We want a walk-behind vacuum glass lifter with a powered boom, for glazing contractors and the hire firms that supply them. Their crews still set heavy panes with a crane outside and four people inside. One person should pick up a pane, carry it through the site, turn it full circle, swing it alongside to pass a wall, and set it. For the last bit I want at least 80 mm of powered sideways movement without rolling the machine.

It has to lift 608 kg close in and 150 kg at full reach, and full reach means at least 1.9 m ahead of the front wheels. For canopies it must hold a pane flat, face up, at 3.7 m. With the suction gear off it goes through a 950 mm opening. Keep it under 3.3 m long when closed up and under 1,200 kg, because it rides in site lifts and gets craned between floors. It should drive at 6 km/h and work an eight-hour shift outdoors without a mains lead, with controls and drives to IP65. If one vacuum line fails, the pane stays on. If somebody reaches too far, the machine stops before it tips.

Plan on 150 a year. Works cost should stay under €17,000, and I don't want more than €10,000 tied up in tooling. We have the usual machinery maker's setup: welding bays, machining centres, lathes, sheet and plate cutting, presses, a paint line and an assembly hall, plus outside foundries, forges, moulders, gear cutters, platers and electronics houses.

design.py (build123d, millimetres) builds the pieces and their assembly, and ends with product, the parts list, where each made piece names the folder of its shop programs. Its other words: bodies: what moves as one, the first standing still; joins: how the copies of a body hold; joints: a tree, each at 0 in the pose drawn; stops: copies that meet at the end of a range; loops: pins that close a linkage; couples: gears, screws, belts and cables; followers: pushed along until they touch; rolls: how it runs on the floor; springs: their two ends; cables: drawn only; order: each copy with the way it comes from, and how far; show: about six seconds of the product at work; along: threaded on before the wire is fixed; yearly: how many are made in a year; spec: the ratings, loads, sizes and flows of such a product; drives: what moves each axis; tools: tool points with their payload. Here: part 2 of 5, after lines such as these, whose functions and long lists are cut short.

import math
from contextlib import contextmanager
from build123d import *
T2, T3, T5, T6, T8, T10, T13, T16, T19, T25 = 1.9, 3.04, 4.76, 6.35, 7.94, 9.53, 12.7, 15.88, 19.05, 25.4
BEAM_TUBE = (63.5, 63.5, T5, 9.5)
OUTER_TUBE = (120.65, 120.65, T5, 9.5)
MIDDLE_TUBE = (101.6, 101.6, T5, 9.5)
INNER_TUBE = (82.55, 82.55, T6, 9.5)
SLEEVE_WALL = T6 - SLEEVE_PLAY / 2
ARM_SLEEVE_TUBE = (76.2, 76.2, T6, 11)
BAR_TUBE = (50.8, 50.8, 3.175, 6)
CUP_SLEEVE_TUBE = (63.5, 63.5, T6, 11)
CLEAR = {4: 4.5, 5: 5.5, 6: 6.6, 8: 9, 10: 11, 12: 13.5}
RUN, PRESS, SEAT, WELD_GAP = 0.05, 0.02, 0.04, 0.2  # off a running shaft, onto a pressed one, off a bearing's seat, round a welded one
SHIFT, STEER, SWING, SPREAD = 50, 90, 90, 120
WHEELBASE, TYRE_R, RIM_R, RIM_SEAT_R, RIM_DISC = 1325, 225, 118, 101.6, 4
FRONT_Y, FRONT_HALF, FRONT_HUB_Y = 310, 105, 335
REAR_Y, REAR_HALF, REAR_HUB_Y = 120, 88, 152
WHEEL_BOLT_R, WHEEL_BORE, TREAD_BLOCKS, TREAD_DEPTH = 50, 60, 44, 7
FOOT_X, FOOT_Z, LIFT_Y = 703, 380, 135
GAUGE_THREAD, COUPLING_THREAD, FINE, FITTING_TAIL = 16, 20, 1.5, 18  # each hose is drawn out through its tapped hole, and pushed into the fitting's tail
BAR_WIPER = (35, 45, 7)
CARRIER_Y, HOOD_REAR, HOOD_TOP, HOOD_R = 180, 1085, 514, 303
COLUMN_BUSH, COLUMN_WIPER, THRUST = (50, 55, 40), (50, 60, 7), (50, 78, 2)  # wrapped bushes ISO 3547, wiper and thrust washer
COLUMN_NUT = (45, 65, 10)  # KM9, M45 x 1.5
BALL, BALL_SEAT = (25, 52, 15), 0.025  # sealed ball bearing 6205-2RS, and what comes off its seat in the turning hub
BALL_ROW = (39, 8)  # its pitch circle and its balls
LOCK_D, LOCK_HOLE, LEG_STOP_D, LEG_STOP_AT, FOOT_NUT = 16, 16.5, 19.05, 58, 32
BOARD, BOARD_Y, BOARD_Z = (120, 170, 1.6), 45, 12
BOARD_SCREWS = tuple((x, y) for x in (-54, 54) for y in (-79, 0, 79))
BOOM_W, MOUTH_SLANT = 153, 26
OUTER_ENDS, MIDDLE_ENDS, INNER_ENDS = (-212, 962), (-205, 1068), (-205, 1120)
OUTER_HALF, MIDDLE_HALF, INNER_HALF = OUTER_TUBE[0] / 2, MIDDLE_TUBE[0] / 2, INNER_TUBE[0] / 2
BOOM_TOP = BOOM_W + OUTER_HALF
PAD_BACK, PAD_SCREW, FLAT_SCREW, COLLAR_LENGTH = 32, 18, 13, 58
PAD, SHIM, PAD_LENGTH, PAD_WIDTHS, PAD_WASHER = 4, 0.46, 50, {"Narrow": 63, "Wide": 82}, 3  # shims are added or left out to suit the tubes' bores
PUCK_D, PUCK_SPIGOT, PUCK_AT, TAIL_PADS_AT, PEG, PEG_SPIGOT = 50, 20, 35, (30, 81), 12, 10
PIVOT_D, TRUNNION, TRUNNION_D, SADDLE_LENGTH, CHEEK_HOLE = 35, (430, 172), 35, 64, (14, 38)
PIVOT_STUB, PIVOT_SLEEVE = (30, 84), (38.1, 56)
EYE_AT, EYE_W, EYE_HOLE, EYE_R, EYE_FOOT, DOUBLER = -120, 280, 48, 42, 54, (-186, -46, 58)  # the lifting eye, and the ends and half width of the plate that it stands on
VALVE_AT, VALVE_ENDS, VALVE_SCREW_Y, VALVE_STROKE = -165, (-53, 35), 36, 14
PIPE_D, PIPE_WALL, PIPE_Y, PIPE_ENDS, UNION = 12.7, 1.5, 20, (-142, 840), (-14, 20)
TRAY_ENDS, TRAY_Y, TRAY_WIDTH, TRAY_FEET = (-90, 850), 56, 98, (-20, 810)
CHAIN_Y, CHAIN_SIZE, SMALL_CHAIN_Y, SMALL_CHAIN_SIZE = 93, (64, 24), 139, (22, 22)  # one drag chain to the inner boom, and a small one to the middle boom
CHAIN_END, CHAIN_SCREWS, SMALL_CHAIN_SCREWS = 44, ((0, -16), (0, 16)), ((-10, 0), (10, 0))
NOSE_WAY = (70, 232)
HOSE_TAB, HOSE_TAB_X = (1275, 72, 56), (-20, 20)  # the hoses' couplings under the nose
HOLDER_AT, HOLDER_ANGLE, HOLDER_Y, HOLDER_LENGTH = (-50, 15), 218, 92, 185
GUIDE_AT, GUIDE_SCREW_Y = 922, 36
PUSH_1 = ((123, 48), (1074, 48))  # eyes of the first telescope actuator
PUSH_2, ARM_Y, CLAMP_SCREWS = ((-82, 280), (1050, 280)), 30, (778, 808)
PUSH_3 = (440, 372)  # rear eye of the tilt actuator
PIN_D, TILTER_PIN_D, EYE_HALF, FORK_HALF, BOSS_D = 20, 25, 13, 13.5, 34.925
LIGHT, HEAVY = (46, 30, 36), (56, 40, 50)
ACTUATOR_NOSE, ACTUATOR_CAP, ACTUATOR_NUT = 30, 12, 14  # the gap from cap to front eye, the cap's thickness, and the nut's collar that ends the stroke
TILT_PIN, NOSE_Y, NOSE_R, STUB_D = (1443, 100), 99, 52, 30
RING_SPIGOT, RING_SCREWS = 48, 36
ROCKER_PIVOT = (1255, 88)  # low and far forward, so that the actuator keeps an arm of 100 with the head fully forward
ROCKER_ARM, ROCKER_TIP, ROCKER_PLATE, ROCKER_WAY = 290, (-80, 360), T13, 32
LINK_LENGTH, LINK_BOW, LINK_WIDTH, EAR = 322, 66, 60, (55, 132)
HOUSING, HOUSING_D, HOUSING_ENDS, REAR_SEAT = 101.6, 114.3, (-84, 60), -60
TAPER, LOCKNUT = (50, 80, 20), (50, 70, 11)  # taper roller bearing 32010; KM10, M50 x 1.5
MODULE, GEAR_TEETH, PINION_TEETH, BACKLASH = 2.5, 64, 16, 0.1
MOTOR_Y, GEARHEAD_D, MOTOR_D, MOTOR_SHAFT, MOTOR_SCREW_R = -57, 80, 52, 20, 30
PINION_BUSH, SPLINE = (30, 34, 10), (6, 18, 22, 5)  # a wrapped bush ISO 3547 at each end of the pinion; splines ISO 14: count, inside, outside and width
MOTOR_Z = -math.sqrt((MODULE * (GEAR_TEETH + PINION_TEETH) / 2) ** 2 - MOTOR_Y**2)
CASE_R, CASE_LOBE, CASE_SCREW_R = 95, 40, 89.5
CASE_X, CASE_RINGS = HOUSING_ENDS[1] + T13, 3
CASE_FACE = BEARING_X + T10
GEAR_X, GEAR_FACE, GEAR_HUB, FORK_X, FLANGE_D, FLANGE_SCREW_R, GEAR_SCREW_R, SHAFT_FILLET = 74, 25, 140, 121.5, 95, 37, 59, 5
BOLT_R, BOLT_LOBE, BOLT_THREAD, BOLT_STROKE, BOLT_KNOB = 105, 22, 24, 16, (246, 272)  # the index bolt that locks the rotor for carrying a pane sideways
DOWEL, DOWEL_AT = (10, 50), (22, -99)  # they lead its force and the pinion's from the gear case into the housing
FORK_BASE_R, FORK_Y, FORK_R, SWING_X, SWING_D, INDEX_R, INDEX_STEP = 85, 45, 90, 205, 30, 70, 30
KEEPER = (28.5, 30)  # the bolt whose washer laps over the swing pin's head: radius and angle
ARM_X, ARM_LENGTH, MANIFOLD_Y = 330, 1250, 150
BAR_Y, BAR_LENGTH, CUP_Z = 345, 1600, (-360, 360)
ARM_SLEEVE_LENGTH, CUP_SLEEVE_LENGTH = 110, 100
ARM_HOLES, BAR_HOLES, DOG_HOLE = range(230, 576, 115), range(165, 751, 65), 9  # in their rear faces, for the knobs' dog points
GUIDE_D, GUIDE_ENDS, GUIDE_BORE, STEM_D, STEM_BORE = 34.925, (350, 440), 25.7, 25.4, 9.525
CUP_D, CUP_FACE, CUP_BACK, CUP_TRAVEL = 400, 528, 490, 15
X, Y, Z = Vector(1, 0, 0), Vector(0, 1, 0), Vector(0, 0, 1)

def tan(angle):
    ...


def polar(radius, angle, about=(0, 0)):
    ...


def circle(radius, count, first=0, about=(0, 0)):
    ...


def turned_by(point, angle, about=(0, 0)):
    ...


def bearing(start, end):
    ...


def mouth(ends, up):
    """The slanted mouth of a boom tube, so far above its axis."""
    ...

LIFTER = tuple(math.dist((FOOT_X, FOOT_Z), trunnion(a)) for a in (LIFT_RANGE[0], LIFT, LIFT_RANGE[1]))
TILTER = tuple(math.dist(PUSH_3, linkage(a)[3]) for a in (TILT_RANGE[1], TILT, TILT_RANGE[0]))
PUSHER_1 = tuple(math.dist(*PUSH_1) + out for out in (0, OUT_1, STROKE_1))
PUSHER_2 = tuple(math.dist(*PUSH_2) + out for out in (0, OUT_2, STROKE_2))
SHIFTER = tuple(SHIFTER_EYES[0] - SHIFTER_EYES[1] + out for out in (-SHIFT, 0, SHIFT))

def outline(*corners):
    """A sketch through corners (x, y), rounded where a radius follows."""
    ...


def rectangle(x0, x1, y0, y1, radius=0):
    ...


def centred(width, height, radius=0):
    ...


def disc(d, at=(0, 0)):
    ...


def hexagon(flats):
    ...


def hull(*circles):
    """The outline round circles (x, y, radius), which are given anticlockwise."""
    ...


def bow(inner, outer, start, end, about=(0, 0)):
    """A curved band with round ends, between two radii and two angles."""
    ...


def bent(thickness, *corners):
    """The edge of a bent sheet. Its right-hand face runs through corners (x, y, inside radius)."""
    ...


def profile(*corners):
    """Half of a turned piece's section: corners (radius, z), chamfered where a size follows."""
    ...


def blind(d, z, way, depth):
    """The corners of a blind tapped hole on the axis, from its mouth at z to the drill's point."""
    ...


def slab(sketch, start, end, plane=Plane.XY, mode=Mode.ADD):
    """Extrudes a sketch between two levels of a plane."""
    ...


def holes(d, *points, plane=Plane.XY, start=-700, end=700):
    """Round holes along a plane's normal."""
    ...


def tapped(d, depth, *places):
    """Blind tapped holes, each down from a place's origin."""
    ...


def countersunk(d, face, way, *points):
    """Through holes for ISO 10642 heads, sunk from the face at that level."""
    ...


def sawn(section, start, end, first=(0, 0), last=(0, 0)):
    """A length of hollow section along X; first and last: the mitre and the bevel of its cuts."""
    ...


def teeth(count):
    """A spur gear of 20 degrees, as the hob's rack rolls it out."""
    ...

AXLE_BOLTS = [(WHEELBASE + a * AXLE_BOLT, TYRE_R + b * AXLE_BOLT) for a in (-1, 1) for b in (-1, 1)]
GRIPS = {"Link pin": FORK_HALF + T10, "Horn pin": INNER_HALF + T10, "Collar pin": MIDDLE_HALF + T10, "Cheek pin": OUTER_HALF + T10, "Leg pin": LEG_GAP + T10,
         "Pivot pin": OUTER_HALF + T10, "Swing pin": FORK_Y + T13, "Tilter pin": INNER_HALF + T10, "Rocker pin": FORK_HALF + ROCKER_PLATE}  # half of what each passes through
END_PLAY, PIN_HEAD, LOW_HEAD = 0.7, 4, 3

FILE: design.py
def pin(name, d=PIN_D, screw=8, head=PIN_HEAD):
    with BuildPart() as p:
        end, r = -2 * GRIPS[name] - END_PLAY, (d - RUN) / 2
        revolve(profile(*blind(screw, end, 1, 2 * screw + 2)[::-1], (r, end, 1), (r, 0), (d / 2 + 4, 0), (d / 2 + 4, head, 1), (0, head)), Axis.Z)
    return p.part


def make_link_pin():
    return pin("Link pin")


def make_rocker_pin():
    return pin("Rocker pin", head=LOW_HEAD)  # the rotator's motor swings past its head


def make_horn_pin():
    return pin("Horn pin")


def make_collar_pin():
    return pin("Collar pin")


def make_cheek_pin():
    return pin("Cheek pin")


def make_leg_pin():
    return pin("Leg pin")


def make_pivot_pin():
    with BuildPart() as p:  # beyond its head it runs on as a stub, with a sleeve on its end
        end, r, stub, tip = -2 * GRIPS["Pivot pin"] - END_PLAY, (PIVOT_D - RUN) / 2, PIVOT_STUB[0] / 2, PIVOT_STUB[1]
        shoulder, seat = tip - PIVOT_SLEEVE[1] + 0.5, 12.5
        revolve(profile(*blind(10, end, 1, 22)[::-1], (r, end, 1), (r, 0), (r + 4.5, 0), (r + 4.5, PIN_HEAD, 1), (stub, PIN_HEAD), (stub, shoulder), (seat, shoulder), (seat, tip, 1), *blind(10, tip, -1, 22)), Axis.Z)
    return p.part


def make_pivot_sleeve():
    with BuildPart() as p:
        d, length = PIVOT_SLEEVE
        revolve(profile((12.7, 0), (d / 2, 0, 1), (d / 2, length, 1), (12.7, length)), Axis.Z)
    return p.part


def make_swing_pin():
    return pin("Swing pin", SWING_D, 10, LOW_HEAD)


def make_tilter_pin():
    return pin("Tilter pin", TILTER_PIN_D, 10)


def eye_boss(half, d=PIN_D, outside=BOSS_D):
    """Carries a pin from a side plate up to an actuator's eye."""
    with BuildPart() as p:
        length = half - FORK_HALF
        revolve(profile((d / 2 + 0.1, 0), (outside / 2, 0, 1), (outside / 2, length, 1), (d / 2 + 0.1, length)), Axis.Z)
    return p.part


def make_cheek_boss():
    return eye_boss(OUTER_HALF)


def make_collar_boss():
    return eye_boss(MIDDLE_HALF, outside=28.575)  # slim, so that the lower pad's screws go in past it


def make_horn_boss():
    return eye_boss(INNER_HALF)


def make_tilter_boss():
    return eye_boss(INNER_HALF, TILTER_PIN_D)


# ---------------------------------------------------------------- boom


TWO_SCREWS = [(along, 0) for along in (-FLAT_SCREW, FLAT_SCREW)]
FOUR_SCREWS = [(along, y) for along in (-FLAT_SCREW, FLAT_SCREW) for y in (-PAD_SCREW, PAD_SCREW)]  # nylon, through nearly all of the lower pad in a mouth, which bears the load
PEGS = FOUR_SCREWS[::3]


def pad_screws(ends, half):
    """The screws of the pads in a tube's mouth: beside it (along, up), on top and below (along, across)."""
    beside = [(mouth(ends, up) - PAD_BACK, up) for up in (-PAD_SCREW, PAD_SCREW)]
    return beside, *([(mouth(ends, up) - PAD_BACK + along, y) for along, y in pattern] for up, pattern in ((half, TWO_SCREWS), (-half, FOUR_SCREWS)))


def boom_tube(section, ends, has_mouth, has_tail):
    with BuildPart() as p:
        sawn(section, *ends, last=(0, -MOUTH_SLANT * has_mouth))
        if has_mouth:
            beside, top, below = pad_screws(ends, section[0] / 2)
            holes(CLEAR[8], *beside, plane=Plane.XZ)
            holes(CLEAR[8], *top, start=0)
            holes(PEG, *below, end=0)  # tapped through strap and wall after welding
        if has_tail:  # pegs for the two pads on top, which bear the load, and seats for three pucks
            holes(PEG_SPIGOT, *[(ends[0] + at + along, y) for at in TAIL_PADS_AT for along, y in PEGS], start=0)
            holes(PUCK_SPIGOT, (ends[0] + PUCK_AT, 0), end=0)
            holes(PUCK_SPIGOT, (ends[0] + PUCK_AT, 0), plane=Plane.XZ)
    return p.part


def make_outer_tube():
    return boom_tube(OUTER_TUBE, OUTER_ENDS, True, False)


def make_middle_tube():
    return boom_tube(MIDDLE_TUBE, MIDDLE_ENDS, True, True)


def make_inner_tube():
    return boom_tube(INNER_TUBE, INNER_ENDS, False, True)


def side_pad(thickness):
    with BuildPart() as p:
        extrude(outline(*[(way * PAD_LENGTH / 2 - up * tan(MOUTH_SLANT), up, 4) for way, up in ((-1, -30), (1, -30), (1, 30), (-1, 30))]), thickness)
        holes(8.2, *[(-up * tan(MOUTH_SLANT), up) for up in (-PAD_SCREW, PAD_SCREW)])
    return p.part


def make_side_pad():
    return side_pad(PAD)


def make_side_shim():
    return side_pad(SHIM)


def flat_pad(size, thickness):
    with BuildPart() as p:  # as wide as the sliding tube's flat, so that the load goes into its corners
        extrude(centred(PAD_LENGTH, PAD_WIDTHS[size], 4), thickness)
        holes(8.2, *TWO_SCREWS)
        holes(PEG + 0.2, *FOUR_SCREWS)
    return p.part


def make_narrow_pad():
    return flat_pad("Narrow", PAD)


def make_narrow_shim():
    return flat_pad("Narrow", SHIM)


def make_wide_pad():
    return flat_pad("Wide", PAD)


def make_wide_shim():
    return flat_pad("Wide", SHIM)


def make_peg():
    with BuildPart() as p:  # acetal like its pad, so that it may fill the pad's whole thickness
        spigot = (PEG_SPIGOT - 0.1) / 2
        revolve(profile((0, -4.4), (spigot, -4.4, 0.5), (spigot, 0), (PEG / 2, 0), (PEG / 2, PAD + 0.2, 0.3), (0, PAD + 0.2)), Axis.Z)
    return p.part


def make_puck_shim():
    with BuildPart() as p:
        extrude(disc(PUCK_D), SHIM)
        holes(PUCK_SPIGOT + 0.2, (0, 0))
    return p.part


def make_puck():
    with BuildPart() as p:
        spigot = (PUCK_SPIGOT - 0.2) / 2
        revolve(profile((0, -4.4), (spigot, -4.4, 0.5), (spigot, 0), (PUCK_D / 2, 0), (PUCK_D / 2, PAD, 1), (0, PAD)), Axis.Z)
    return p.part


def make_boom_cap():
    with BuildPart() as p:
        extrude(centred(OUTER_TUBE[0] - 4, OUTER_TUBE[1] - 4, 8), T3)
        holes(8, (0, -45))  # drain
    return p.part


def make_cheek():
    with BuildPart() as p:
        extrude(outline((-76, -137, 75), (366, 143, 12), (-76, 143, 20)), T10)
        holes(PIVOT_D + 0.2, (0, 0))
        holes(PIN_D + 0.2, PUSH_1[0])
        holes(10, CHEEK_HOLE)
    return p.part


def make_saddle():
    with BuildPart() as p:
        extrude(centred(SADDLE_LENGTH, 2 * OUTER_HALF, 1), T10)
    return p.part


def make_saddle_side():
    with BuildPart() as p:  # takes the trunnion's moment to the tube's upper and lower walls
        extrude(rectangle(-SADDLE_LENGTH / 2, SADDLE_LENGTH / 2, BOOM_W - OUTER_HALF, BOOM_TOP + T10, 4), T19)
    return p.part


LIFT_EYE_HALF = HEAVY[0] / 2 + 1
LASHING_Y = LIFT_Y + LIFT_EYE_HALF + 0.5
TRUNNION_END = LASHING_Y + T10 + 0.5


def make_trunnion():
    with BuildPart() as p:
        root, shoulder, r = OUTER_HALF + T19, LIFT_Y - LIFT_EYE_HALF - 0.5, (TRUNNION_D - RUN) / 2
        revolve(profile((0, root), (22.225, root, 1), (22.225, shoulder, 1), (r, shoulder), (r, TRUNNION_END, 1), *blind(12, TRUNNION_END, -1, 26)), Axis.Z)
    return p.part


def make_lashing_plate():
    with BuildPart() as p:  # swivels on the trunnion itself, and so lines up with its strap
        extrude(outline((-30, 30, 30), (-30, -46, 20), (-38, -60, 20), (-38, -118, 37), (38, -118, 37), (38, -60, 20), (30, -46, 20), (30, 30, 30)), T10)
        holes(TRUNNION_D + 0.5, (0, 0))
        holes(40, (0, -80))
    return p.part


def make_trunnion_washer():
    with BuildPart() as p:
        extrude(disc(46), T8)
        holes(CLEAR[12], (0, 0))
    return p.part


def make_outer_collar():
    with BuildPart() as p:
        reach = OUTER_HALF + T10 - 2
        extrude(outline(*[(mouth(OUTER_ENDS, up) - back, up, 3) for back, up in ((COLLAR_LENGTH, -reach), (2, -reach), (2, reach), (COLLAR_LENGTH, reach))]), T10)
        holes(8, *pad_screws(OUTER_ENDS, OUTER_HALF)[0])
    return p.part


def make_middle_collar():
    with BuildPart() as p:  # runs down to the eye of the first actuator
        top, low, (x, w) = MIDDLE_HALF + T10 - 2, -MIDDLE_HALF - T10, PUSH_1[1]
        eye = w - BOOM_W
        extrude(outline((mouth(MIDDLE_ENDS, top) - COLLAR_LENGTH, top, 3), (mouth(MIDDLE_ENDS, low) - COLLAR_LENGTH, low, 10), (x - 22, low - 16, 10), (x - 22, eye - 22, 21), (x + 22, eye - 22, 21),
                        (mouth(MIDDLE_ENDS, low) - 2, low, 30), (mouth(MIDDLE_ENDS, top) - 2, top, 3)), T10)
        holes(8, *pad_screws(MIDDLE_ENDS, MIDDLE_HALF)[0])
        holes(PIN_D + 0.2, (x, eye))
    return p.part


def strap(half, pattern, back=0):
    """Closes a collar above or below the tube; its origin lies between the pad's screws."""
    with BuildPart() as p:
        extrude(rectangle(-24 - back, 24, -half, half, 1), T10)
        holes(8 if pattern == TWO_SCREWS else PEG, *pattern)
        if back:
            holes(6, *[(GUIDE_AT - mouth(OUTER_ENDS, -half) + PAD_BACK, s * GUIDE_SCREW_Y) for s in (-1, 1)])
    return p.part


def make_outer_strap():
    return strap(OUTER_HALF, TWO_SCREWS)


def make_guide_strap():
    return strap(OUTER_HALF, FOUR_SCREWS, 28)


def make_middle_strap():
    return strap(MIDDLE_HALF, TWO_SCREWS)


def make_middle_sole():
    return strap(MIDDLE_HALF, FOUR_SCREWS)


GUIDE_TOP = BOOM_W - OUTER_HALF - T10 - PUSH_1[0][1]
GUIDE_LOW = GUIDE_TOP - 68


def make_actuator_guide():
    with BuildPart() as p:
        gap = LIGHT[0] / 2 + 0.3
        extrude(outline((-46, GUIDE_LOW, 4), (46, GUIDE_LOW, 4), (46, GUIDE_TOP), (gap, GUIDE_TOP), (gap, -gap, 6), (-gap, -gap, 6), (-gap, GUIDE_TOP), (-46, GUIDE_TOP)), T19)
        holes(CLEAR[6] + 0.4, (-GUIDE_SCREW_Y, -T19 / 2), (GUIDE_SCREW_Y, -T19 / 2), plane=Plane((0, 0, 0), x_dir=X, z_dir=Y))
    return p.part


PIPE_W = BOOM_TOP + T10 + PIPE_D / 2


def make_lifting_eye():
    with BuildPart() as p:  # thick enough to take a sling's pull across its plane; it arches over the two pipes
        base, top, notch = BOOM_TOP + T8, EYE_W + EYE_R, 19.5
        extrude(outline((-EYE_FOOT, base), (EYE_FOOT, base), (EYE_FOOT, base + 12, 20), (EYE_R, EYE_W - 18, 40), (EYE_R, top, EYE_R), (-EYE_R, top, EYE_R), (-EYE_R, EYE_W - 18, 40), (-EYE_FOOT, base + 12, 20)), T19)
        holes(EYE_HOLE, (0, EYE_W))
        for s in (-1, 1):
            slab(Pos(s * PIPE_Y, base) * centred(notch, 34, 8), 0, T19, mode=Mode.SUBTRACT)
    return p.part


def make_valve_pad():
    with BuildPart() as p:  # runs on under the lifting eye as a doubler, out to the tube's corners
        rear, front, half = DOUBLER
        extrude(rectangle(rear - VALVE_AT, front - VALVE_AT, -half, half, 6), T8)
        holes(6, (0, -VALVE_SCREW_Y), (0, VALVE_SCREW_Y))
    return p.part


CHAIN_HOLES = [(x, CHAIN_Y + y) for x, y in CHAIN_SCREWS]
SMALL_CHAIN_HOLES = [(x, SMALL_CHAIN_Y + y) for x, y in SMALL_CHAIN_SCREWS]


def make_tray_foot():
    with BuildPart() as p:  # the front one takes the screws of both chains' fixed ends
        extrude(rectangle(-22, 22, 30, TRAY_Y + TRAY_WIDTH - 2, 3), T10)
        holes(6, *CHAIN_HOLES, *SMALL_CHAIN_HOLES)
    return p.part


def make_pipe():
    with BuildPart() as p:
        slab(disc(PIPE_D), *PIPE_ENDS, Plane.YZ)
        holes(PIPE_D - 2 * PIPE_WALL, (0, 0), plane=Plane.YZ, start=PIPE_ENDS[0], end=PIPE_ENDS[1])
    return p.part


def channel(left, right, height, start, end):
    slab(bent(T2, (left, height), (left, 0, T2), (right, 0, T2), (right, height)), start, end, Plane.YZ)


def make_chain_tray():
    with BuildPart() as p:
        channel(TRAY_Y, TRAY_Y + TRAY_WIDTH, 26, *TRAY_ENDS)
        holes(7, *[(TRAY_FEET[1] + x, y) for x, y in CHAIN_HOLES + SMALL_CHAIN_HOLES])
    return p.part


def make_pendant_holder():
    with BuildPart() as p:
        channel(0, 52, 28, -18, HOLDER_LENGTH - 18)
    return p.part


def make_holder_stub():
    with BuildPart() as p:
        extrude(disc(19.05), HOLDER_Y - OUTER_HALF - T10)
    return p.part


def make_actuator_arm():
    with BuildPart() as p:
        base, at = BOOM_W + MIDDLE_HALF + T10, mouth(MIDDLE_ENDS, MIDDLE_HALF) - PAD_BACK
        extrude(outline((762, 257, 4), (884, 257, 60), (at - 34, base + 12, 6), (at - 24, base), (at + 24, base), (at + 14, 252, 30), (911, 304, 80), (762, 304, 4)), T10)
        holes(CLEAR[10], *[(x, PUSH_2[0][1]) for x in CLAMP_SCREWS])
    return p.part


def make_horn():
    with BuildPart() as p:
        end = INNER_ENDS[1]
        extrude(outline((420, 331, 10), (868, 325, 90), (1005, 258, 60), (1052, 205, 40), (1098, 118, 4), (end, 118), (end, 298, 25), (885, 393, 90), (420, 397, 10)), T10)
        holes(PIN_D + 0.2, PUSH_2[1])
        holes(TILTER_PIN_D + 0.2, PUSH_3)
    return p.part


def make_chain_bracket():
    with BuildPart() as p:
        extrude(rectangle(-25, 45, INNER_HALF + T10, CHAIN_Y + CHAIN_SIZE[0] / 2, 3), T5)
        holes(6, *CHAIN_HOLES)
    return p.part


def make_chain_arm():
    with BuildPart() as p:  # reaches through the large chain's loop, to the small one
        extrude(rectangle(-22, 22, ARM_Y + T10, SMALL_CHAIN_Y + 13, 3), T5)
        holes(6, *SMALL_CHAIN_HOLES)
    return p.part


def make_hose_tab():
    with BuildPart() as p:
        extrude(rectangle(-38, 38, -18, NOSE_Y - HOSE_TAB[1], 3), T6)
        holes(GAUGE_THREAD, *[(x, 0) for x in HOSE_TAB_X])
    return p.part


def make_bulkhead():
    with BuildPart() as p:  # notched for the rockers
        extrude(outline((-NOSE_Y, 52, 1), (NOSE_Y, 52, 1), (NOSE_Y, 260, 1), (ROCKER_WAY, 260, 4), (ROCKER_WAY, 197, 4), (-ROCKER_WAY, 197, 4), (-ROCKER_WAY, 260, 4), (-NOSE_Y, 260, 1)), T25)
        holes(30, NOSE_WAY)  # cable way
    return p.part


def make_nose_plate():
    with BuildPart() as p:
        x, w = TILT_PIN
        extrude(outline((INNER_ENDS[1], w - NOSE_R, 6), (x + NOSE_R, w - NOSE_R, NOSE_R), (x + NOSE_R, w + NOSE_R * tan(35.5), NOSE_R - 1), (INNER_ENDS[1], 266, 12)), T8)
        holes(RING_SPIGOT, TILT_PIN)  # bored in line after welding
        holes(6, *circle(RING_SCREWS, 4, 45, TILT_PIN))
    return p.part


NOSE_RING = T8 + 13


def make_nose_ring():
    with BuildPart() as p:  # for a wrapped bush ISO 3547, 30 x 34
        spigot = (RING_SPIGOT - SEAT) / 2
        revolve(profile((17, 0, 0.5), (spigot, 0, 0.5), (spigot, T8), (45, T8), (45, NOSE_RING, 1.5), (17, NOSE_RING, 0.5)), Axis.Z)
        holes(CLEAR[6], *circle(RING_SCREWS, 4, 45))
    return p.part


def make_rocker_lug():
    with BuildPart() as p:
        root, (x, w) = INNER_ENDS[1] + T25, ROCKER_PIVOT
        extrude(outline((root, w - 30), (x + 30, w - 30, 29), (x + 30, w + 22, 29), (root, w + 66)), T25)
        holes(23, ROCKER_PIVOT)
    return p.part


def make_rocker():
    with BuildPart() as p:  # widest at the link's pin, where the bending is greatest
        x, w = ROCKER_TIP
        extrude(outline((-26, -26, 25), (26, -26, 25), (44, ROCKER_ARM - 50, 300), (24, w + 24, 95), (x - 23, w + 24, 22), (x - 23, w - 23, 22), (-38, w - 40, 50), (-21, 170, 500)), ROCKER_PLATE)
        holes(PIN_D, (0, 0), (0, ROCKER_ARM), ROCKER_TIP)
    return p.part


def make_link():
    with BuildPart() as p:
        radius = LINK_LENGTH**2 / 8 / LINK_BOW + LINK_BOW / 2
        centre = (LINK_LENGTH / 2, LINK_BOW - radius)
        extrude(bow(radius - LINK_WIDTH / 2, radius + LINK_WIDTH / 2, bearing(centre, (LINK_LENGTH, 0)), bearing(centre, (0, 0)), centre), T25)
        holes(23, (0, 0), (LINK_LENGTH, 0))
    return p.part


# ---------------------------------------------------------------- tilt housing and rotator: z is the axis of rotation, y points up

MOTOR_AT = (MOTOR_Y, MOTOR_Z)
MOTOR_SCREWS = circle(MOTOR_SCREW_R, 4, bearing((0, 0), MOTOR_AT) + 45, MOTOR_AT)
CASE_SCREWS = [*[polar(CASE_SCREW_R, a) for a in (25, 65, 115, 155, 195, 305, 345)], polar(CASE_LOBE - 7, bearing((0, 0), MOTOR_AT), MOTOR_AT)]
CASE_OUTLINE = ((0, 0, CASE_R), (*MOTOR_AT, CASE_LOBE), (0, -BOLT_R, BOLT_LOBE))
DOWELS = [(s * DOWEL_AT[0], DOWEL_AT[1]) for s in (-1, 1)]
FLANGE_SCREWS = circle(FLANGE_SCREW_R, 6, 30)
GEAR_SCREWS = [polar(GEAR_SCREW_R, a) for a in (60, 90, 120, 240, 270, 300)]
SHAFT_END = REAR_SEAT - LOCKNUT[2] - 2
BOSS_END = NOSE_Y - 0.5
STUB_END = NOSE_Y + NOSE_RING + 0.5


def make_housing():
    with BuildPart() as p:
        rear, front = HOUSING_ENDS
        seat, waist = (TAPER[1] - SEAT) / 2, 34.925  # the bearing seats are bored after welding
        revolve(profile((seat, rear, 0.5), (HOUSING_D / 2, rear), (HOUSING_D / 2, front), (seat, front, 0.5),
                        (seat, front - TAPER[2]), (waist, front - TAPER[2]), (waist, REAR_SEAT + TAPER[2]), (seat, REAR_SEAT + TAPER[2])), Axis.Z)
        slab(centred(HOUSING, HOUSING), rear, front, mode=Mode.INTERSECT)
        holes(10, (0, 0), plane=Plane.YZ)
    return p.part


def make_housing_boss():
    with BuildPart() as p:
        revolve(profile((STUB_D / 2, HOUSING / 2), (25.4, HOUSING / 2, 1), (25.4, BOSS_END, 1), (STUB_D / 2, BOSS_END, 0.5)), Axis.Z)  # the two are bored in line after welding
    return p.part


def make_tilt_stub():
    with BuildPart() as p:
        r = (STUB_D - RUN) / 2
        revolve(profile((CLEAR[10] / 2, HOUSING / 2), (r, HOUSING / 2, 1), (r, STUB_END, 1), (CLEAR[10] / 2, STUB_END)), Axis.Z)
    return p.part


def make_ear():
    with BuildPart() as p:
        (x, w), front = EAR, HOUSING_ENDS[1]
        extrude(outline((-25, HOUSING / 2), (front, HOUSING / 2), (front, CASE_R + 3), (x + 26, CASE_R + 6, 10), (x + 26, w + 44, 24), (x - 24, w + 44, 24), (x - 30, w - 4, 30), (-25, 92, 20)), T10)
        holes(PIN_D, EAR)
        holes(10, (x, w + 27))
    return p.part


def make_case_plate():
    with BuildPart() as p:  # one bore takes the gearhead's pilot and the pinion's rear bush; it is bored with the bearing seats, which sets the gears' centres
        extrude(hull(*CASE_OUTLINE), T13)
        holes(TAPER[1] + 1, (0, 0))
        holes(PINION_BUSH[1], MOTOR_AT)
        holes(4, *CASE_SCREWS)
        holes(DOWEL[0] - PRESS, *DOWELS)
        countersunk(6, T13, -1, *MOTOR_SCREWS)
    return p.part


def case_layer(rotor_hole, pinion_hole):
    with BuildPart() as p:
        extrude(hull(*CASE_OUTLINE), T10)
        holes(rotor_hole, (0, 0))
        holes(pinion_hole, MOTOR_AT)
        holes(CLEAR[4], *CASE_SCREWS)
        holes(DOWEL[0] + PRESS, *DOWELS)
        holes(LOCK_HOLE, (0, -BOLT_R))
    return p.part


def make_case_ring():
    return case_layer(MODULE * (GEAR_TEETH + 2) + 4, MODULE * (PINION_TEETH + 2) + 6)  # three make the gear case's wall; its joints are set in flange sealant


def make_bearing_plate():
    return case_layer(GEAR_HUB + 2, PINION_BUSH[1])  # carries the pinion's front bush, whose seat is bored from the dowel holes


def make_case_cover():
    with BuildPart() as p:  # the V-ring's lip runs on it
        extrude(hull(*CASE_OUTLINE), T3)
        holes(GEAR_HUB + 2, (0, 0))
        holes(LOCK_D + 2, (0, -BOLT_R))
        countersunk(4, T3, -1, *CASE_SCREWS)
    return p.part


def make_rotor_shaft():
    with BuildPart() as p:  # from quenched and tempered bar; a wide fillet runs into the flange, where the pane's moment is greatest
        front, seat, flange, pilot = HOUSING_ENDS[1], (TAPER[0] + PRESS) / 2, (FLANGE_D - RUN) / 2, 15 - RUN / 2
        revolve(profile((0, SHAFT_END), (25, SHAFT_END, 1), (25, front - TAPER[2] - 1), (seat, front - TAPER[2]), (seat, GEAR_X), (flange, GEAR_X, 1), (flange, FORK_X, 1),
                        (pilot, FORK_X), (pilot, FORK_X + 6, 1), (0, FORK_X + 6)), Axis.Z)
        fillet(p.edges().filter_by(GeomType.CIRCLE).filter_by_position(Axis.Z, GEAR_X - 0.1, GEAR_X + 0.1).sort_by(SortBy.RADIUS)[0], SHAFT_FILLET)
        tapped(12, 28, *[Pos(*at, FORK_X) for at in FLANGE_SCREWS])
    return p.part


def make_shaft_spacer():
    with BuildPart() as p:  # bridges the fillet, and is the front bearing's shoulder
        bore = TAPER[0] / 2 + 0.1
        revolve(profile((bore, HOUSING_ENDS[1]), (34, HOUSING_ENDS[1], 0.5), (34, GEAR_X, 0.5), (bore, GEAR_X, SHAFT_FILLET)), Axis.Z)
    return p.part


def make_gear():
    with BuildPart() as p:  # its plain hub passes the cover, and carries the V-ring
        slab(teeth(GEAR_TEETH), GEAR_X, GEAR_X + GEAR_FACE)
        slab(disc(GEAR_HUB), GEAR_X + GEAR_FACE, FORK_X)
        holes(FLANGE_D, (0, 0))
        tapped(8, 23, *[Pos(*at, FORK_X) for at in GEAR_SCREWS])
    return p.part


PINION_X, PINION_SHOULDERS, PINION_ENDS = (GEAR_X - 0.5, GEAR_X + GEAR_FACE + 0.5), (CASE_X + 0.2, CASE_FACE - PINION_BUSH[2] - 0.8), (CASE_X - PINION_BUSH[2] + 0.3, CASE_FACE - 1)  # its end play takes the scatter of the case's plates
JOURNAL_D, SHOULDER_D = PINION_BUSH[0] - RUN, 33


def splines(play=0):
    """The corners of the splines' outline, so much smaller all round."""
    count, inside, outside, width = SPLINE
    half = width / 2 - play
    foot, tip = math.sqrt((inside / 2 - play) ** 2 - half**2), outside / 2 - play
    return [turned_by(corner, 360 * k / count) for k in range(count) for corner in ((foot, -half), (tip, -half), (tip, half), (foot, half))]


def make_pinion():
    with BuildPart() as p:  # runs on its own two journals, so that the gearhead's shaft, which floats in its splines, carries torque alone
        (rear, front), (low, high), bore, journal, shoulder = PINION_ENDS, PINION_SHOULDERS, SPLINE[1] / 2, JOURNAL_D / 2, SHOULDER_D / 2
        revolve(profile((bore, rear), (journal, rear, 0.5), (journal, low), (shoulder, low), (shoulder, high), (journal, high), (journal, front, 0.5), (bore, front)), Axis.Z)
        slab(teeth(PINION_TEETH) - disc(SPLINE[1]), *PINION_X)
        slab(outline(*splines()), rear, front, mode=Mode.SUBTRACT)
    return p.part


def make_fork_base():
    with BuildPart() as p:
        extrude(hull((0, 0, FORK_BASE_R), (BOLT_R, 0, BOLT_LOBE + 4)), T16)
        holes(30.2, (0, 0))
        holes(CLEAR[12], *FLANGE_SCREWS)
        holes(CLEAR[8], *GEAR_SCREWS)
        holes(BOLT_THREAD, (BOLT_R, 0))
    return p.part


def make_fork_plate():
    with BuildPart() as p:
        root = FORK_X + T16 - SWING_X
        extrude(outline((root, -62), (root + 30, -FORK_R, 40), (FORK_R, -FORK_R, FORK_R), (FORK_R, FORK_R, FORK_R), (root + 30, FORK_R, 40), (root, 62)), T13)
        holes(SWING_D + 0.2, (0, 0))
        holes(LOCK_HOLE, *[polar(INDEX_R, a) for a in range(-SWING, SWING + 1, INDEX_STEP)])
        holes(8, polar(*KEEPER))
    return p.part


# ---------------------------------------------------------------- yoke

SWING_Y = FORK_Y - 1 - T10


def make_swing_plate():
    with BuildPart() as p:
        arm = ARM_X - SWING_X
        extrude(outline((-46, -46, 46), (arm + 44, -46, 16), (arm + 44, 46, 16), (-46, 46, 46)), T10)
        slab(Pos(arm, 0) * centred(BEAM_TUBE[0] + 0.4, BEAM_TUBE[1] + 0.4, 9), 0, T10, mode=Mode.SUBTRACT)
        holes(44.45 + WELD_GAP, (0, 0))
        holes(LOCK_HOLE, (INDEX_R, 0))
    return p.part


def make_swing_boss():
    with BuildPart() as p:  # for wrapped bushes ISO 3547, 30 x 34
        half = FORK_Y - 0.3
        revolve(profile((17, -half, 0.5), (22.225, -half, 0.5), (22.225, half, 0.5), (17, half, 0.5)), Axis.Z)
    return p.part


def make_main_arm():
    with BuildPart() as p:
        sawn(BEAM_TUBE, -ARM_LENGTH / 2, ARM_LENGTH / 2)
        holes(4, *[(s * MANIFOLD_Y + k * 32, 0) for s in (-1, 1) for k in (-1, 1)], start=0)
        holes(DOG_HOLE, *[(s * at, 0) for at in ARM_HOLES for s in (-1, 1)], plane=Plane.XZ, end=0)
    return p.part


def sleeve_bore(section):
    wide, high, _, radius = section
    return wide - 2 * SLEEVE_WALL, high - 2 * SLEEVE_WALL, radius - SLEEVE_WALL


def sleeve(section, length):
    with BuildPart() as p:
        sawn(section, -length / 2, length / 2)
        slab(centred(*sleeve_bore(section)), -length / 2, length / 2, Plane.YZ, Mode.SUBTRACT)
        holes(CLEAR[12], (0, 0), start=0)
    return p.part


def make_arm_sleeve():
    return sleeve(ARM_SLEEVE_TUBE, ARM_SLEEVE_LENGTH)


def make_cup_sleeve():
    return sleeve(CUP_SLEEVE_TUBE, CUP_SLEEVE_LENGTH)


def make_long_bar():
    with BuildPart() as p:
        sawn(BAR_TUBE, -BAR_LENGTH / 2, BAR_LENGTH / 2)
        holes(DOG_HOLE, *[(s * at, 0) for at in BAR_HOLES for s in (-1, 1)], start=0)
    return p.part


def make_stem_guide():
    with BuildPart() as p:
        rear, front = GUIDE_ENDS
        revolve(profile((GUIDE_BORE / 2, rear), (GUIDE_D / 2, rear, 0.5), (GUIDE_D / 2, front, 0.5), (GUIDE_BORE / 2, front)), Axis.Z)
    return p.part


CUP_THREAD, CUP_THREAD_LENGTH = 22, 22  # M22 x 1.5, inside the cup's hub, where the pane's lever is shortest
STEM_RELIEF = (19.7, 3.2, 1.5)  # after DIN 76: neck, width before its ramp of 30 degrees, and radius; it lets the cup go home on the shoulder
STEM_ENDS = (GUIDE_ENDS[0] - 30, CUP_BACK + CUP_THREAD_LENGTH)
CUP_NECK = GUIDE_ENDS[1] + CUP_TRAVEL


def make_stem():
    with BuildPart() as p:  # hollow: the vacuum reaches the cup through it; both end threads are set in sealant
        (rear, front), nut, (neck, width, radius), shank, major, bore = STEM_ENDS, GUIDE_ENDS[0], STEM_RELIEF, STEM_D / 2, CUP_THREAD / 2, STEM_BORE / 2
        revolve(profile((6, rear), (10, rear, 1.5), (10, nut + 2), (shank, nut + 2), (shank, CUP_BACK), (major, CUP_BACK), (major, front, 1), (bore, front), (bore, rear + 20), (5.1, rear + 20), (5.1, rear + 14), (6, rear + 14)), Axis.Z)
        ramp = CUP_BACK + width + (shank - neck / 2) / tan(30)
        revolve(Plane.XZ * outline((shank, CUP_BACK), (neck / 2, CUP_BACK, radius), (neck / 2, CUP_BACK + width, radius), (shank, ramp)), Axis.Z, mode=Mode.SUBTRACT)
    return p.part


SPRING = (3, 36)  # wire and outside


def make_cup_spring():
    with BuildPart() as p:
        extrude(disc(SPRING[1]), CUP_BACK - GUIDE_ENDS[1])
        holes(SPRING[1] - 2 * SPRING[0], (0, 0))
    return p.part

def make_control_board():
    with BuildPart() as p:
        extrude(centred(*BOARD[:2], 3), BOARD[2])
        holes(4.3, *BOARD_SCREWS)
    return p.part


# ---------------------------------------------------------------- bought units


def rim(half, face):
    """A steel rim about z; face: where its disc lies on the hub."""
    with BuildPart() as p:
        lip = [(88, half - 40), (98, half - 30), (98, half - 12), (104, half - 7), (RIM_R, half - 7), (RIM_R, half - 10), (106, half - 10), (RIM_SEAT_R, half - 14)]
        revolve(profile((WHEEL_BORE / 2, face), (WHEEL_BORE / 2, face + RIM_DISC), (68, face + RIM_DISC), (78, face - 6), (88, face - 6), *lip,
                        *[(r, -z) for r, z in lip[::-1]], (88, face - 10), (76, face - 10), (66, face)), Axis.Z)
        holes(CLEAR[12], *circle(WHEEL_BOLT_R, 4, 45))
        slab(disc(9), 0, 26, Plane((-92, 0, half - 36), z_dir=(1, 0, 1)))  # valve
    return p.part


def tyre(half):
    """A turf tyre about z, with staggered tread blocks."""
    with BuildPart() as p:
        floor, crown = TYRE_R - TREAD_DEPTH, 0.22 * half
        wall = [(RIM_SEAT_R, half - 14), (106, half - 10), (RIM_R + 1, half - 10), (RIM_R + 8, half - 4), (165, half + 2, 120), (TYRE_R - 6, half - 9, 26)]
        grooves = [(TYRE_R - 2, 0.6 * half + 3), (floor - 2, 0.6 * half + 2), (floor - 2, 0.6 * half - 2), (TYRE_R - 1.5, 0.6 * half - 3),
                   (TYRE_R, crown + 3), (floor, crown + 2), (floor, crown - 2), (TYRE_R, crown - 3)]
        revolve(Plane.XZ * outline(*wall, *grooves, *[(c[0], -c[1], *c[2:]) for c in (wall + grooves)[::-1]]), Axis.Z)
        notch = Solid.extrude(Plane.XZ.offset(-5) * outline((floor, 4), (floor - 2, 0.7 * half), (floor - 26, half + 5), (TYRE_R + 5, half + 5), (TYRE_R + 5, 4)), Vector(0, -10, 0))
        add([notch.moved(Rot(0, 0, 360 * (k + shift) / TREAD_BLOCKS) * Rot(flip, 0, 0)) for k in range(TREAD_BLOCKS) for flip, shift in ((0, 0.25), (180, 0.75))], mode=Mode.SUBTRACT)
    return p.part


def make_front_rim():
    return rim(FRONT_HALF, FRONT_HUB_Y - FRONT_Y)


def make_rear_rim():
    return rim(REAR_HALF, REAR_HUB_Y - REAR_Y)


def make_front_tyre():
    return tyre(FRONT_HALF)


def make_rear_tyre():
    return tyre(REAR_HALF)


DRIVE_MOTOR = (-5, 140)  # from the axle


def make_transaxle():
    with BuildPart() as p:  # z runs to the right along the axle
        slab(disc(50), -300, 300)
        for s in (-1, 1):
            slab(centred(110, 110, 12), *sorted((s * CARRIER_Y, s * (CARRIER_Y - 12))))
            holes(25, (0, 0), start=min(s * 200, s * 300), end=max(s * 200, s * 300))
        slab(hull((0, 0, 82), (*DRIVE_MOTOR, 66)), -125, -55)
        slab(disc(124, DRIVE_MOTOR), -55, 105)
        slab(disc(100, DRIVE_MOTOR), 105, 145)
        slab(rectangle(-85, -50, 150, 185, 4), -30, 40)
        holes(10, *[(x - WHEELBASE, z - TYRE_R) for x, z in AXLE_BOLTS], start=CARRIER_Y - 12)
        holes(10, *[(x - WHEELBASE, z - TYRE_R) for x, z in AXLE_BOLTS], end=12 - CARRIER_Y)
    return p.part


def make_half_shaft():
    with BuildPart() as p:
        face, pilot = FRONT_HUB_Y, (WHEEL_BORE - 0.2) / 2
        revolve(profile((0, 201), (12.45, 201), (12.45, 301), (30, 301), (30, face - 14), (63, face - 14), (63, face), (pilot, face), (pilot, face + 9, 1), (22, face + 9), (22, face + 13), (0, face + 13)), Axis.Z)
        slab(hexagon(24), face + 13, face + 24)
        holes(12, *circle(WHEEL_BOLT_R, 4, 45))
    return p.part


def eye(half, radius, bore, plane=Plane.XZ):
    slab(disc(2 * radius), -half, half, plane)
    holes(bore, (0, 0), plane=plane)


DRIVE_LENGTH, SMALL_DRIVE = 230, (125, 0.72)


def nut_travel(lengths):
    """Where the nut's two stops lie in an actuator's tube."""
    front = lengths[0] - ACTUATOR_NOSE - ACTUATOR_CAP
    return front - ACTUATOR_NUT - (lengths[2] - lengths[0]), front


def actuator_drive(kind, long=DRIVE_LENGTH, size=1.0, eye_plane=Plane.XZ, bore=PIN_D):
    """Gear case and motor of a screw actuator: x runs from the rear eye along the rod, the motor lies above. One that is held by its tube has no eye."""
    with BuildPart() as p:
        half, wide, top, front = kind[0] / 2, 37 * size, 104 * size, 28 + long
        section = lambda less: outline((less - wide, -half - 5, 8), (wide - less, -half - 5, 8), (wide - less, top - less, 24 * size), (less - wide, top - less, 24 * size))
        slab(outline((28, -half - 5, 10), (70, -half - 5, 3), (70, half + 1), (front, half + 1, 4), (front, top + 1, 12), (40, top + 1, 22), (28, 60 * size, 20)), -wide, wide, Plane.XZ)
        slab(section(0), 0, front, Plane.YZ, Mode.INTERSECT)
        for seam in (84, front - 34):  # between gear case, motor sleeve and end cover
            slab(section(-1) - section(0.8), seam, seam + 1.2, Plane.YZ, Mode.SUBTRACT)
        saddle = min(half + 5, wide - 0.5)  # the end cover straddles the tube
        slab(outline((front - 30, half + 2), (front - 22, 0, 3), (front - 8, 0, 3), (front - 5, half + 2)), -saddle, saddle, Plane.XZ)
        slab(disc(14, (0, 62 * size)), front, front + 8, Plane.YZ)
        if bore:
            slab(disc(26), 0, 30, Plane.YZ)
            eye(EYE_HALF, bore / 2 + 9, bore, eye_plane)
        slab(centred(kind[0], kind[0], 6), 55, 400, Plane.YZ, Mode.SUBTRACT)
    return p.part


def actuator_tube(kind, lengths, clamp=()):
    with BuildPart() as p:
        (tube, _, bore), (rear, front) = kind, nut_travel(lengths)
        slab(centred(tube, tube, 6), 55, front, Plane.YZ)
        for y, z in circle(math.sqrt(2), 4, 45):  # two lines run along each flank
            slab(Pos(y * tube / 2, z * (tube / 2 - 10)) * centred(1.6, 1.6), 55, front, Plane.YZ, Mode.SUBTRACT)
        if clamp:
            slab(centred(2 * ARM_Y, 58, 3), clamp[0] - 18, clamp[1] + 18, Plane.YZ)
            for s in (-1, 1):
                holes(10, *[(x, 0) for x in clamp], plane=Plane.XZ, start=min(s * 19, s * 40), end=max(s * 19, s * 40))
        holes(bore, (0, 0), plane=Plane.YZ, start=rear, end=front)
    return p.part


def actuator_cap(kind, lengths):
    with BuildPart() as p:  # closes the tube, and guides and wipes the rod
        (tube, rod, _), front = kind, nut_travel(lengths)[1]
        slab(centred(tube + 2, tube + 2, 7), front - 6, front + ACTUATOR_CAP, Plane.YZ)
        chamfer(p.faces().sort_by(Axis.X)[-1].edges(), 2)
        slab(centred(tube, tube, 6), front - 6, front, Plane.YZ, Mode.SUBTRACT)
        holes(rod + 0.2, (0, 0), plane=Plane.YZ, start=front, end=front + ACTUATOR_CAP)
    return p.part


def actuator_rod(kind, lengths, half=EYE_HALF, radius=19, bore=PIN_D):
    """Its origin is the front eye."""
    with BuildPart() as p:
        tail = nut_travel(lengths)[0] - lengths[0]
        slab(disc(kind[2] - 0.2), tail, tail + ACTUATOR_NUT, Plane.YZ)
        slab(disc(kind[1]), tail, -29, Plane.YZ)
        slab(disc(25), -29, 0, Plane.YZ)
        eye(half, radius, bore)
    return p.part


def make_lower_drive():
    return actuator_drive(LIGHT)


def make_lift_drive():
    return actuator_drive(HEAVY)


def make_tilt_drive():
    return actuator_drive(HEAVY, bore=TILTER_PIN_D)


def make_upper_drive():
    return actuator_drive(LIGHT, bore=None)


def make_shift_drive():
    return actuator_drive(LIGHT, *SMALL_DRIVE, Plane.XY)


def make_lift_tube():
    return actuator_tube(HEAVY, LIFTER)


def make_lift_cap():
    return actuator_cap(HEAVY, LIFTER)


def make_lift_rod():
    return actuator_rod(HEAVY, LIFTER, LIFT_EYE_HALF, 27, TRUNNION_D)


def make_lower_tube():
    return actuator_tube(LIGHT, PUSHER_1)


def make_lower_cap():
    return actuator_cap(LIGHT, PUSHER_1)


def make_lower_rod():
    return actuator_rod(LIGHT, PUSHER_1)


def make_upper_tube():
    return actuator_tube(LIGHT, PUSHER_2, [x - PUSH_2[0][0] for x in CLAMP_SCREWS])


def make_upper_cap():
    return actuator_cap(LIGHT, PUSHER_2)


def make_upper_rod():
    return actuator_rod(LIGHT, PUSHER_2)


def make_tilt_tube():
    return actuator_tube(HEAVY, TILTER)


def make_tilt_cap():
    return actuator_cap(HEAVY, TILTER)


def make_tilt_rod():
    return actuator_rod(HEAVY, TILTER)


def make_shift_tube():
    return actuator_tube(LIGHT, SHIFTER)


def make_shift_cap():
    return actuator_cap(LIGHT, SHIFTER)


def make_shift_rod():
    return actuator_rod(LIGHT, SHIFTER)


MOTOR_LENGTH = (80, 235)  # the gearhead's last stage; its first stages and the motor, with brake, driver and encoder
GEARHEAD_PILOT, GEARHEAD_SHAFT = 2.5, 40  # how far they stand out
GEARHEAD_SCREWS = [(x - MOTOR_Y, y - MOTOR_Z) for x, y in MOTOR_SCREWS]


def make_rotator_gearbox():
    with BuildPart() as p:
        pilot = (PINION_BUSH[1] - SEAT) / 2
        revolve(profile((0, -MOTOR_LENGTH[0]), (GEARHEAD_D / 2, -MOTOR_LENGTH[0], 6), (GEARHEAD_D / 2, 0, 0.5), (pilot, 0), (pilot, GEARHEAD_PILOT, 0.5), (0, GEARHEAD_PILOT)), Axis.Z)
        holes(MOTOR_SHAFT + 0.2, (0, 0), start=-30)
        holes(6, *GEARHEAD_SCREWS, start=-14)
    return p.part


def make_rotator_motor():
    with BuildPart() as p:
        front, rear, r = -MOTOR_LENGTH[0], -sum(MOTOR_LENGTH), MOTOR_D / 2
        revolve(profile((0, rear), (r, rear, 4), (r, rear + 28), (r - 1, rear + 28), (r - 1, front - 60), (r, front - 60), (r, front), (0, front)), Axis.Z)
    return p.part


def make_rotator_spindle():
    with BuildPart() as p:
        slab(disc(MOTOR_SHAFT - 0.03), -29.8, GEARHEAD_PILOT)
        slab(disc(SPLINE[1] - 2 * RUN), GEARHEAD_PILOT, GEARHEAD_SHAFT)
        slab(outline(*splines(RUN)), GEARHEAD_PILOT + 0.2, GEARHEAD_SHAFT)
    return p.part


def make_v_ring():
    with BuildPart() as p:  # stretched from its free bore of 126 onto the gear's hub; its back lies on the fork's base
        r, lip = GEAR_HUB / 2, CASE_FACE + T3
        revolve(profile((r, FORK_X), (r, FORK_X - 4.5), (r + 5.5, lip), (r + 6.5, lip), (r + 6.5, lip + 0.8), (r + 2, FORK_X - 4), (r + 6.5, FORK_X - 3.5), (r + 6.5, FORK_X)), Axis.Z)
    return p.part


def make_case_dowel():
    return dowel(*DOWEL)


BOLT_NOSE, BOLT_END = CASE_FACE + T3 + 2, BOLT_KNOB[0] - BOLT_STROKE


def make_index_body():
    with BuildPart() as p:
        slab(disc(BOLT_THREAD), BOLT_NOSE, BOLT_END)
        slab(hexagon(27), FORK_X + T16, FORK_X + T16 + 12)
        holes(LOCK_D + 0.05, (0, 0))
        holes(20, (0, 0), start=BOLT_END - BOLT_STROKE - 16, end=BOLT_END - 10)
    return p.part


def make_index_bolt():
    with BuildPart() as p:  # drawn back: its knob stands in the swing lock's way until the bolt is home in the gear case
        r, (neck, top), collar = (LOCK_D - 0.05) / 2, BOLT_KNOB, BOLT_END - 10
        revolve(profile((0, BOLT_NOSE), (r, BOLT_NOSE, 1.5), (r, collar - 6), (9.8, collar - 6), (9.8, collar), (r, collar), (r, neck), (11, neck), (11, neck + 6), (16.5, neck + 11), (16.5, top, 2), (0, top)), Axis.Z)
    return p.part


def make_housing_cap():
    with BuildPart() as p:
        revolve(profile((0, 0), (TAPER[1] / 2 + 0.5, 0, 0.5), (TAPER[1] / 2 + 0.5, -10, 0.5), (37, -10), (37, -2), (0, -2)), Axis.Z)
    return p.part


def make_taper_cup():
    with BuildPart() as p:  # its thick edge lies at z = 0
        revolve(profile((34.5, 0), (TAPER[1] / 2, 0, 0.5), (TAPER[1] / 2, 15.5), (38, 15.5)), Axis.Z)
    return p.part


def make_taper_cone():
    with BuildPart() as p:
        revolve(profile((TAPER[0] / 2, 1), (34.7, 1), (37.97, 15.5), (36, 17), (32, 17), (32, TAPER[2]), (TAPER[0] / 2, TAPER[2])), Axis.Z)
    return p.part


def ring(bore, outside, height):
    with BuildPart() as p:
        extrude(disc(outside), height)
        holes(bore, (0, 0))
    return p.part


def slotted_nut(bore, outside, height):
    with BuildPart() as p:
        r = outside / 2
        revolve(profile((bore / 2, 0), (r - 4.5, 0), (r, 3), (r, height, 0.5), (bore / 2, height)), Axis.Z)
        for k in range(4):
            slab(Rot(0, 0, 90 * k) * rectangle(r - 2.5, r + 1, -3, 3), 0, height, mode=Mode.SUBTRACT)
    return p.part


def make_lock_nut():
    return slotted_nut(*LOCKNUT)


def make_column_nut():
    return slotted_nut(*COLUMN_NUT)


def ball_row(d, mode):
    with Locations((0, 0, BALL[2] / 2)):
        Torus(BALL_ROW[0] / 2, d / 2, mode=mode)


def make_ball_outer():
    with BuildPart() as p:  # with its two seals and its raceway
        extrude(disc(BALL[1]), BALL[2])
        holes(33.7, (0, 0))
        ball_row(BALL_ROW[1] + 0.1, Mode.SUBTRACT)
    return p.part


def make_ball_inner():
    with BuildPart() as p:
        extrude(disc(33.6), BALL[2])
        holes(BALL[0], (0, 0))
        ball_row(BALL_ROW[1], Mode.ADD)
    return p.part


def make_small_bush():
    return ring(20, 23, 25)


def make_medium_bush():
    return ring(30, 34, 20)


def make_large_bush():
    return ring(35, 39, 30)


def make_pad_washer():
    return ring(8.4, 18, PAD_WASHER)


def make_sealing_washer():
    return ring(4.3, 10, 2)


def make_column_bush():
    return ring(*COLUMN_BUSH)


def make_thrust_washer():
    return ring(*THRUST)


def make_column_wiper():
    return ring(*COLUMN_WIPER)


def make_bar_wiper():
    return ring(*BAR_WIPER)


def make_sole_washer():
    return ring(13, 20, 2)


def make_pin_washer():
    return ring(8.4, 24, 2)


def make_bar_washer():
    return ring(10.5, 30, 2.5)


def make_pinion_bush():
    return ring(*PINION_BUSH)


def make_bolt_cap():
    with BuildPart() as p:
        revolve(Plane.XZ * outline((0, 0), (14, 0), (13, 13, 5), (0, 13)), Axis.Z)
        slab(hexagon(17.9), 0, 9, mode=Mode.SUBTRACT)  # grips the 18 mm head
    return p.part


def make_stem_washer():
    return ring(21, 37, 3)


def screw(kind, d, length):
    """ISO 4762 cap, ISO 7380 button, ISO 10642 countersunk or ISO 4017 hexagon head."""
    with BuildPart() as p:
        shank = ((0, -length), (d / 2, -length, 0.5))
        wide = {4: 7.6, 5: 9.5, 6: 10.5, 8: 14, 10: 17.5}.get(d, 0) / 2
        flats = {4: 7, 6: 10, 8: 13, 10: 16, 12: 18}.get(d, 0)
        top = {"ISO4762": d, "ISO7380": 0.55 * d, "ISO10642": 0, "ISO4017": 0.63 * d}[kind]
        head = {"ISO4762": ((d / 2, 0), (flats / 2, 0), (flats / 2, top, 0.08 * d)), "ISO7380": ((d / 2, 0), (wide, 0), (wide, 0.08 * d), (0.9 * wide, 0.22 * d), (0.36 * d, top)),
                "ISO10642": ((d / 2, -0.62 * d), (1.12 * d, 0)), "ISO4017": ((d / 2, 0),)}[kind]
        revolve(profile(*shank, *head, (0, head[-1][1])), Axis.Z)
        if kind == "ISO4017":
            slab(hexagon(flats), 0, top)
        else:
            slab(hexagon(0.8 * d if kind == "ISO4762" else 0.6 * d), top - 0.35 * d, top, mode=Mode.SUBTRACT)
    return p.part


def nut(d, flats, height, collar=0):
    with BuildPart() as p:
        extrude(hexagon(flats), height)
        slab(disc(0.9 * flats), 0, height + collar)
        add(Solid.revolve(profile((0, 0), (flats / 2, 0), (flats, 0.3 * flats), (flats, height + collar), (0, height + collar)), 360, Axis.Z), mode=Mode.INTERSECT)
        holes(d, (0, 0))
    return p.part


def make_axle_nut():
    return nut(20, 30, 18, 6)


def make_tiller_nut():
    return nut(12, 18, 10.8, 3.6)


def make_clamp_nut():
    return nut(8, 13, 6.8, 2.4)


def make_tappet_nut():
    return nut(6, 10, 5.2)


def make_sole_screw():
    return screw("ISO4017", PEG, 20)


def make_small_weld_nut():
    return nut(6, 10, 5)


def make_rod_weld_nut():
    return nut(8, 14, 6.5)


def make_sleeve_weld_nut():
    return nut(12, 19, 10)


CLAMP_ROD = 240


def make_clamp_rod():
    with BuildPart() as p:
        slab(disc(8), -CLAMP_ROD, 0)
    return p.part


def dowel(d, length):
    with BuildPart() as p:
        revolve(profile((0, 0), (d / 2, 0, d / 10), (d / 2, length, d / 10), (0, length)), Axis.Z)
    return p.part


def star(across_lobes, z):
    """A star grip above z."""
    slab(disc(0.42 * across_lobes), z, z + 0.3 * across_lobes)
    slab(disc(across_lobes), z + 0.25 * across_lobes, z + 0.5 * across_lobes)
    holes(0.36 * across_lobes, *circle(0.58 * across_lobes, 7), start=z, end=z + across_lobes)


def make_star_knob():
    with BuildPart() as p:
        slab(disc(12), -25, 0)
        slab(disc(8.5), -31, -25)  # dog point
        star(50, 0)
    return p.part


def make_lid_knob():
    with BuildPart() as p:
        slab(disc(6), -12, 0)
        star(28, 0)
    return p.part


FOOT_SPINDLE = (-46, 170)


def make_foot_spindle():
    with BuildPart() as p:
        low, high = FOOT_SPINDLE
        revolve(profile((0, low - 16), (30, low - 16), (30, low - 11), (14, low - 6), (14, low), (10, low), (10, high), (0, high)), Axis.Z)
        holes(4, (0, high - 12), plane=Plane.XZ)
    return p.part


def make_foot_knob():
    with BuildPart() as p:
        star(64, 0)
        holes(20, (0, 0), end=20)
        holes(4, (0, 8), plane=Plane.XZ)
    return p.part


def make_knob_pin():
    return dowel(4, 26)


def lock_pin(length):
    with BuildPart() as p:
        r = (LOCK_D - 0.1) / 2
        revolve(profile((0, -length), (r, -length, 2), (r, 0), (12, 0), (12, 5), (8, 8), (8, 14), (15, 18), (15, 24, 2), (4, 24), (4, 28), (0, 28)), Axis.Z)
    return p.part


def make_leg_lock():
    return lock_pin(70)


LOCK_BALL, BALL_AT, BALL_TRAVEL = 5, (6.9, 0, -118), 1.5  # it stands out behind the far fork plate until the pin's button is pressed


def make_swing_lock():
    with BuildPart() as p:
        add(lock_pin(130))
        holes(LOCK_BALL + 0.1, BALL_AT[1:], plane=Plane.YZ, start=BALL_AT[0] - BALL_TRAVEL - LOCK_BALL / 2 - 0.1)
    return p.part


def make_lock_ball():
    with BuildPart() as p:
        Sphere(LOCK_BALL / 2)
    return p.part


THROTTLE = (-240, 32, 57)
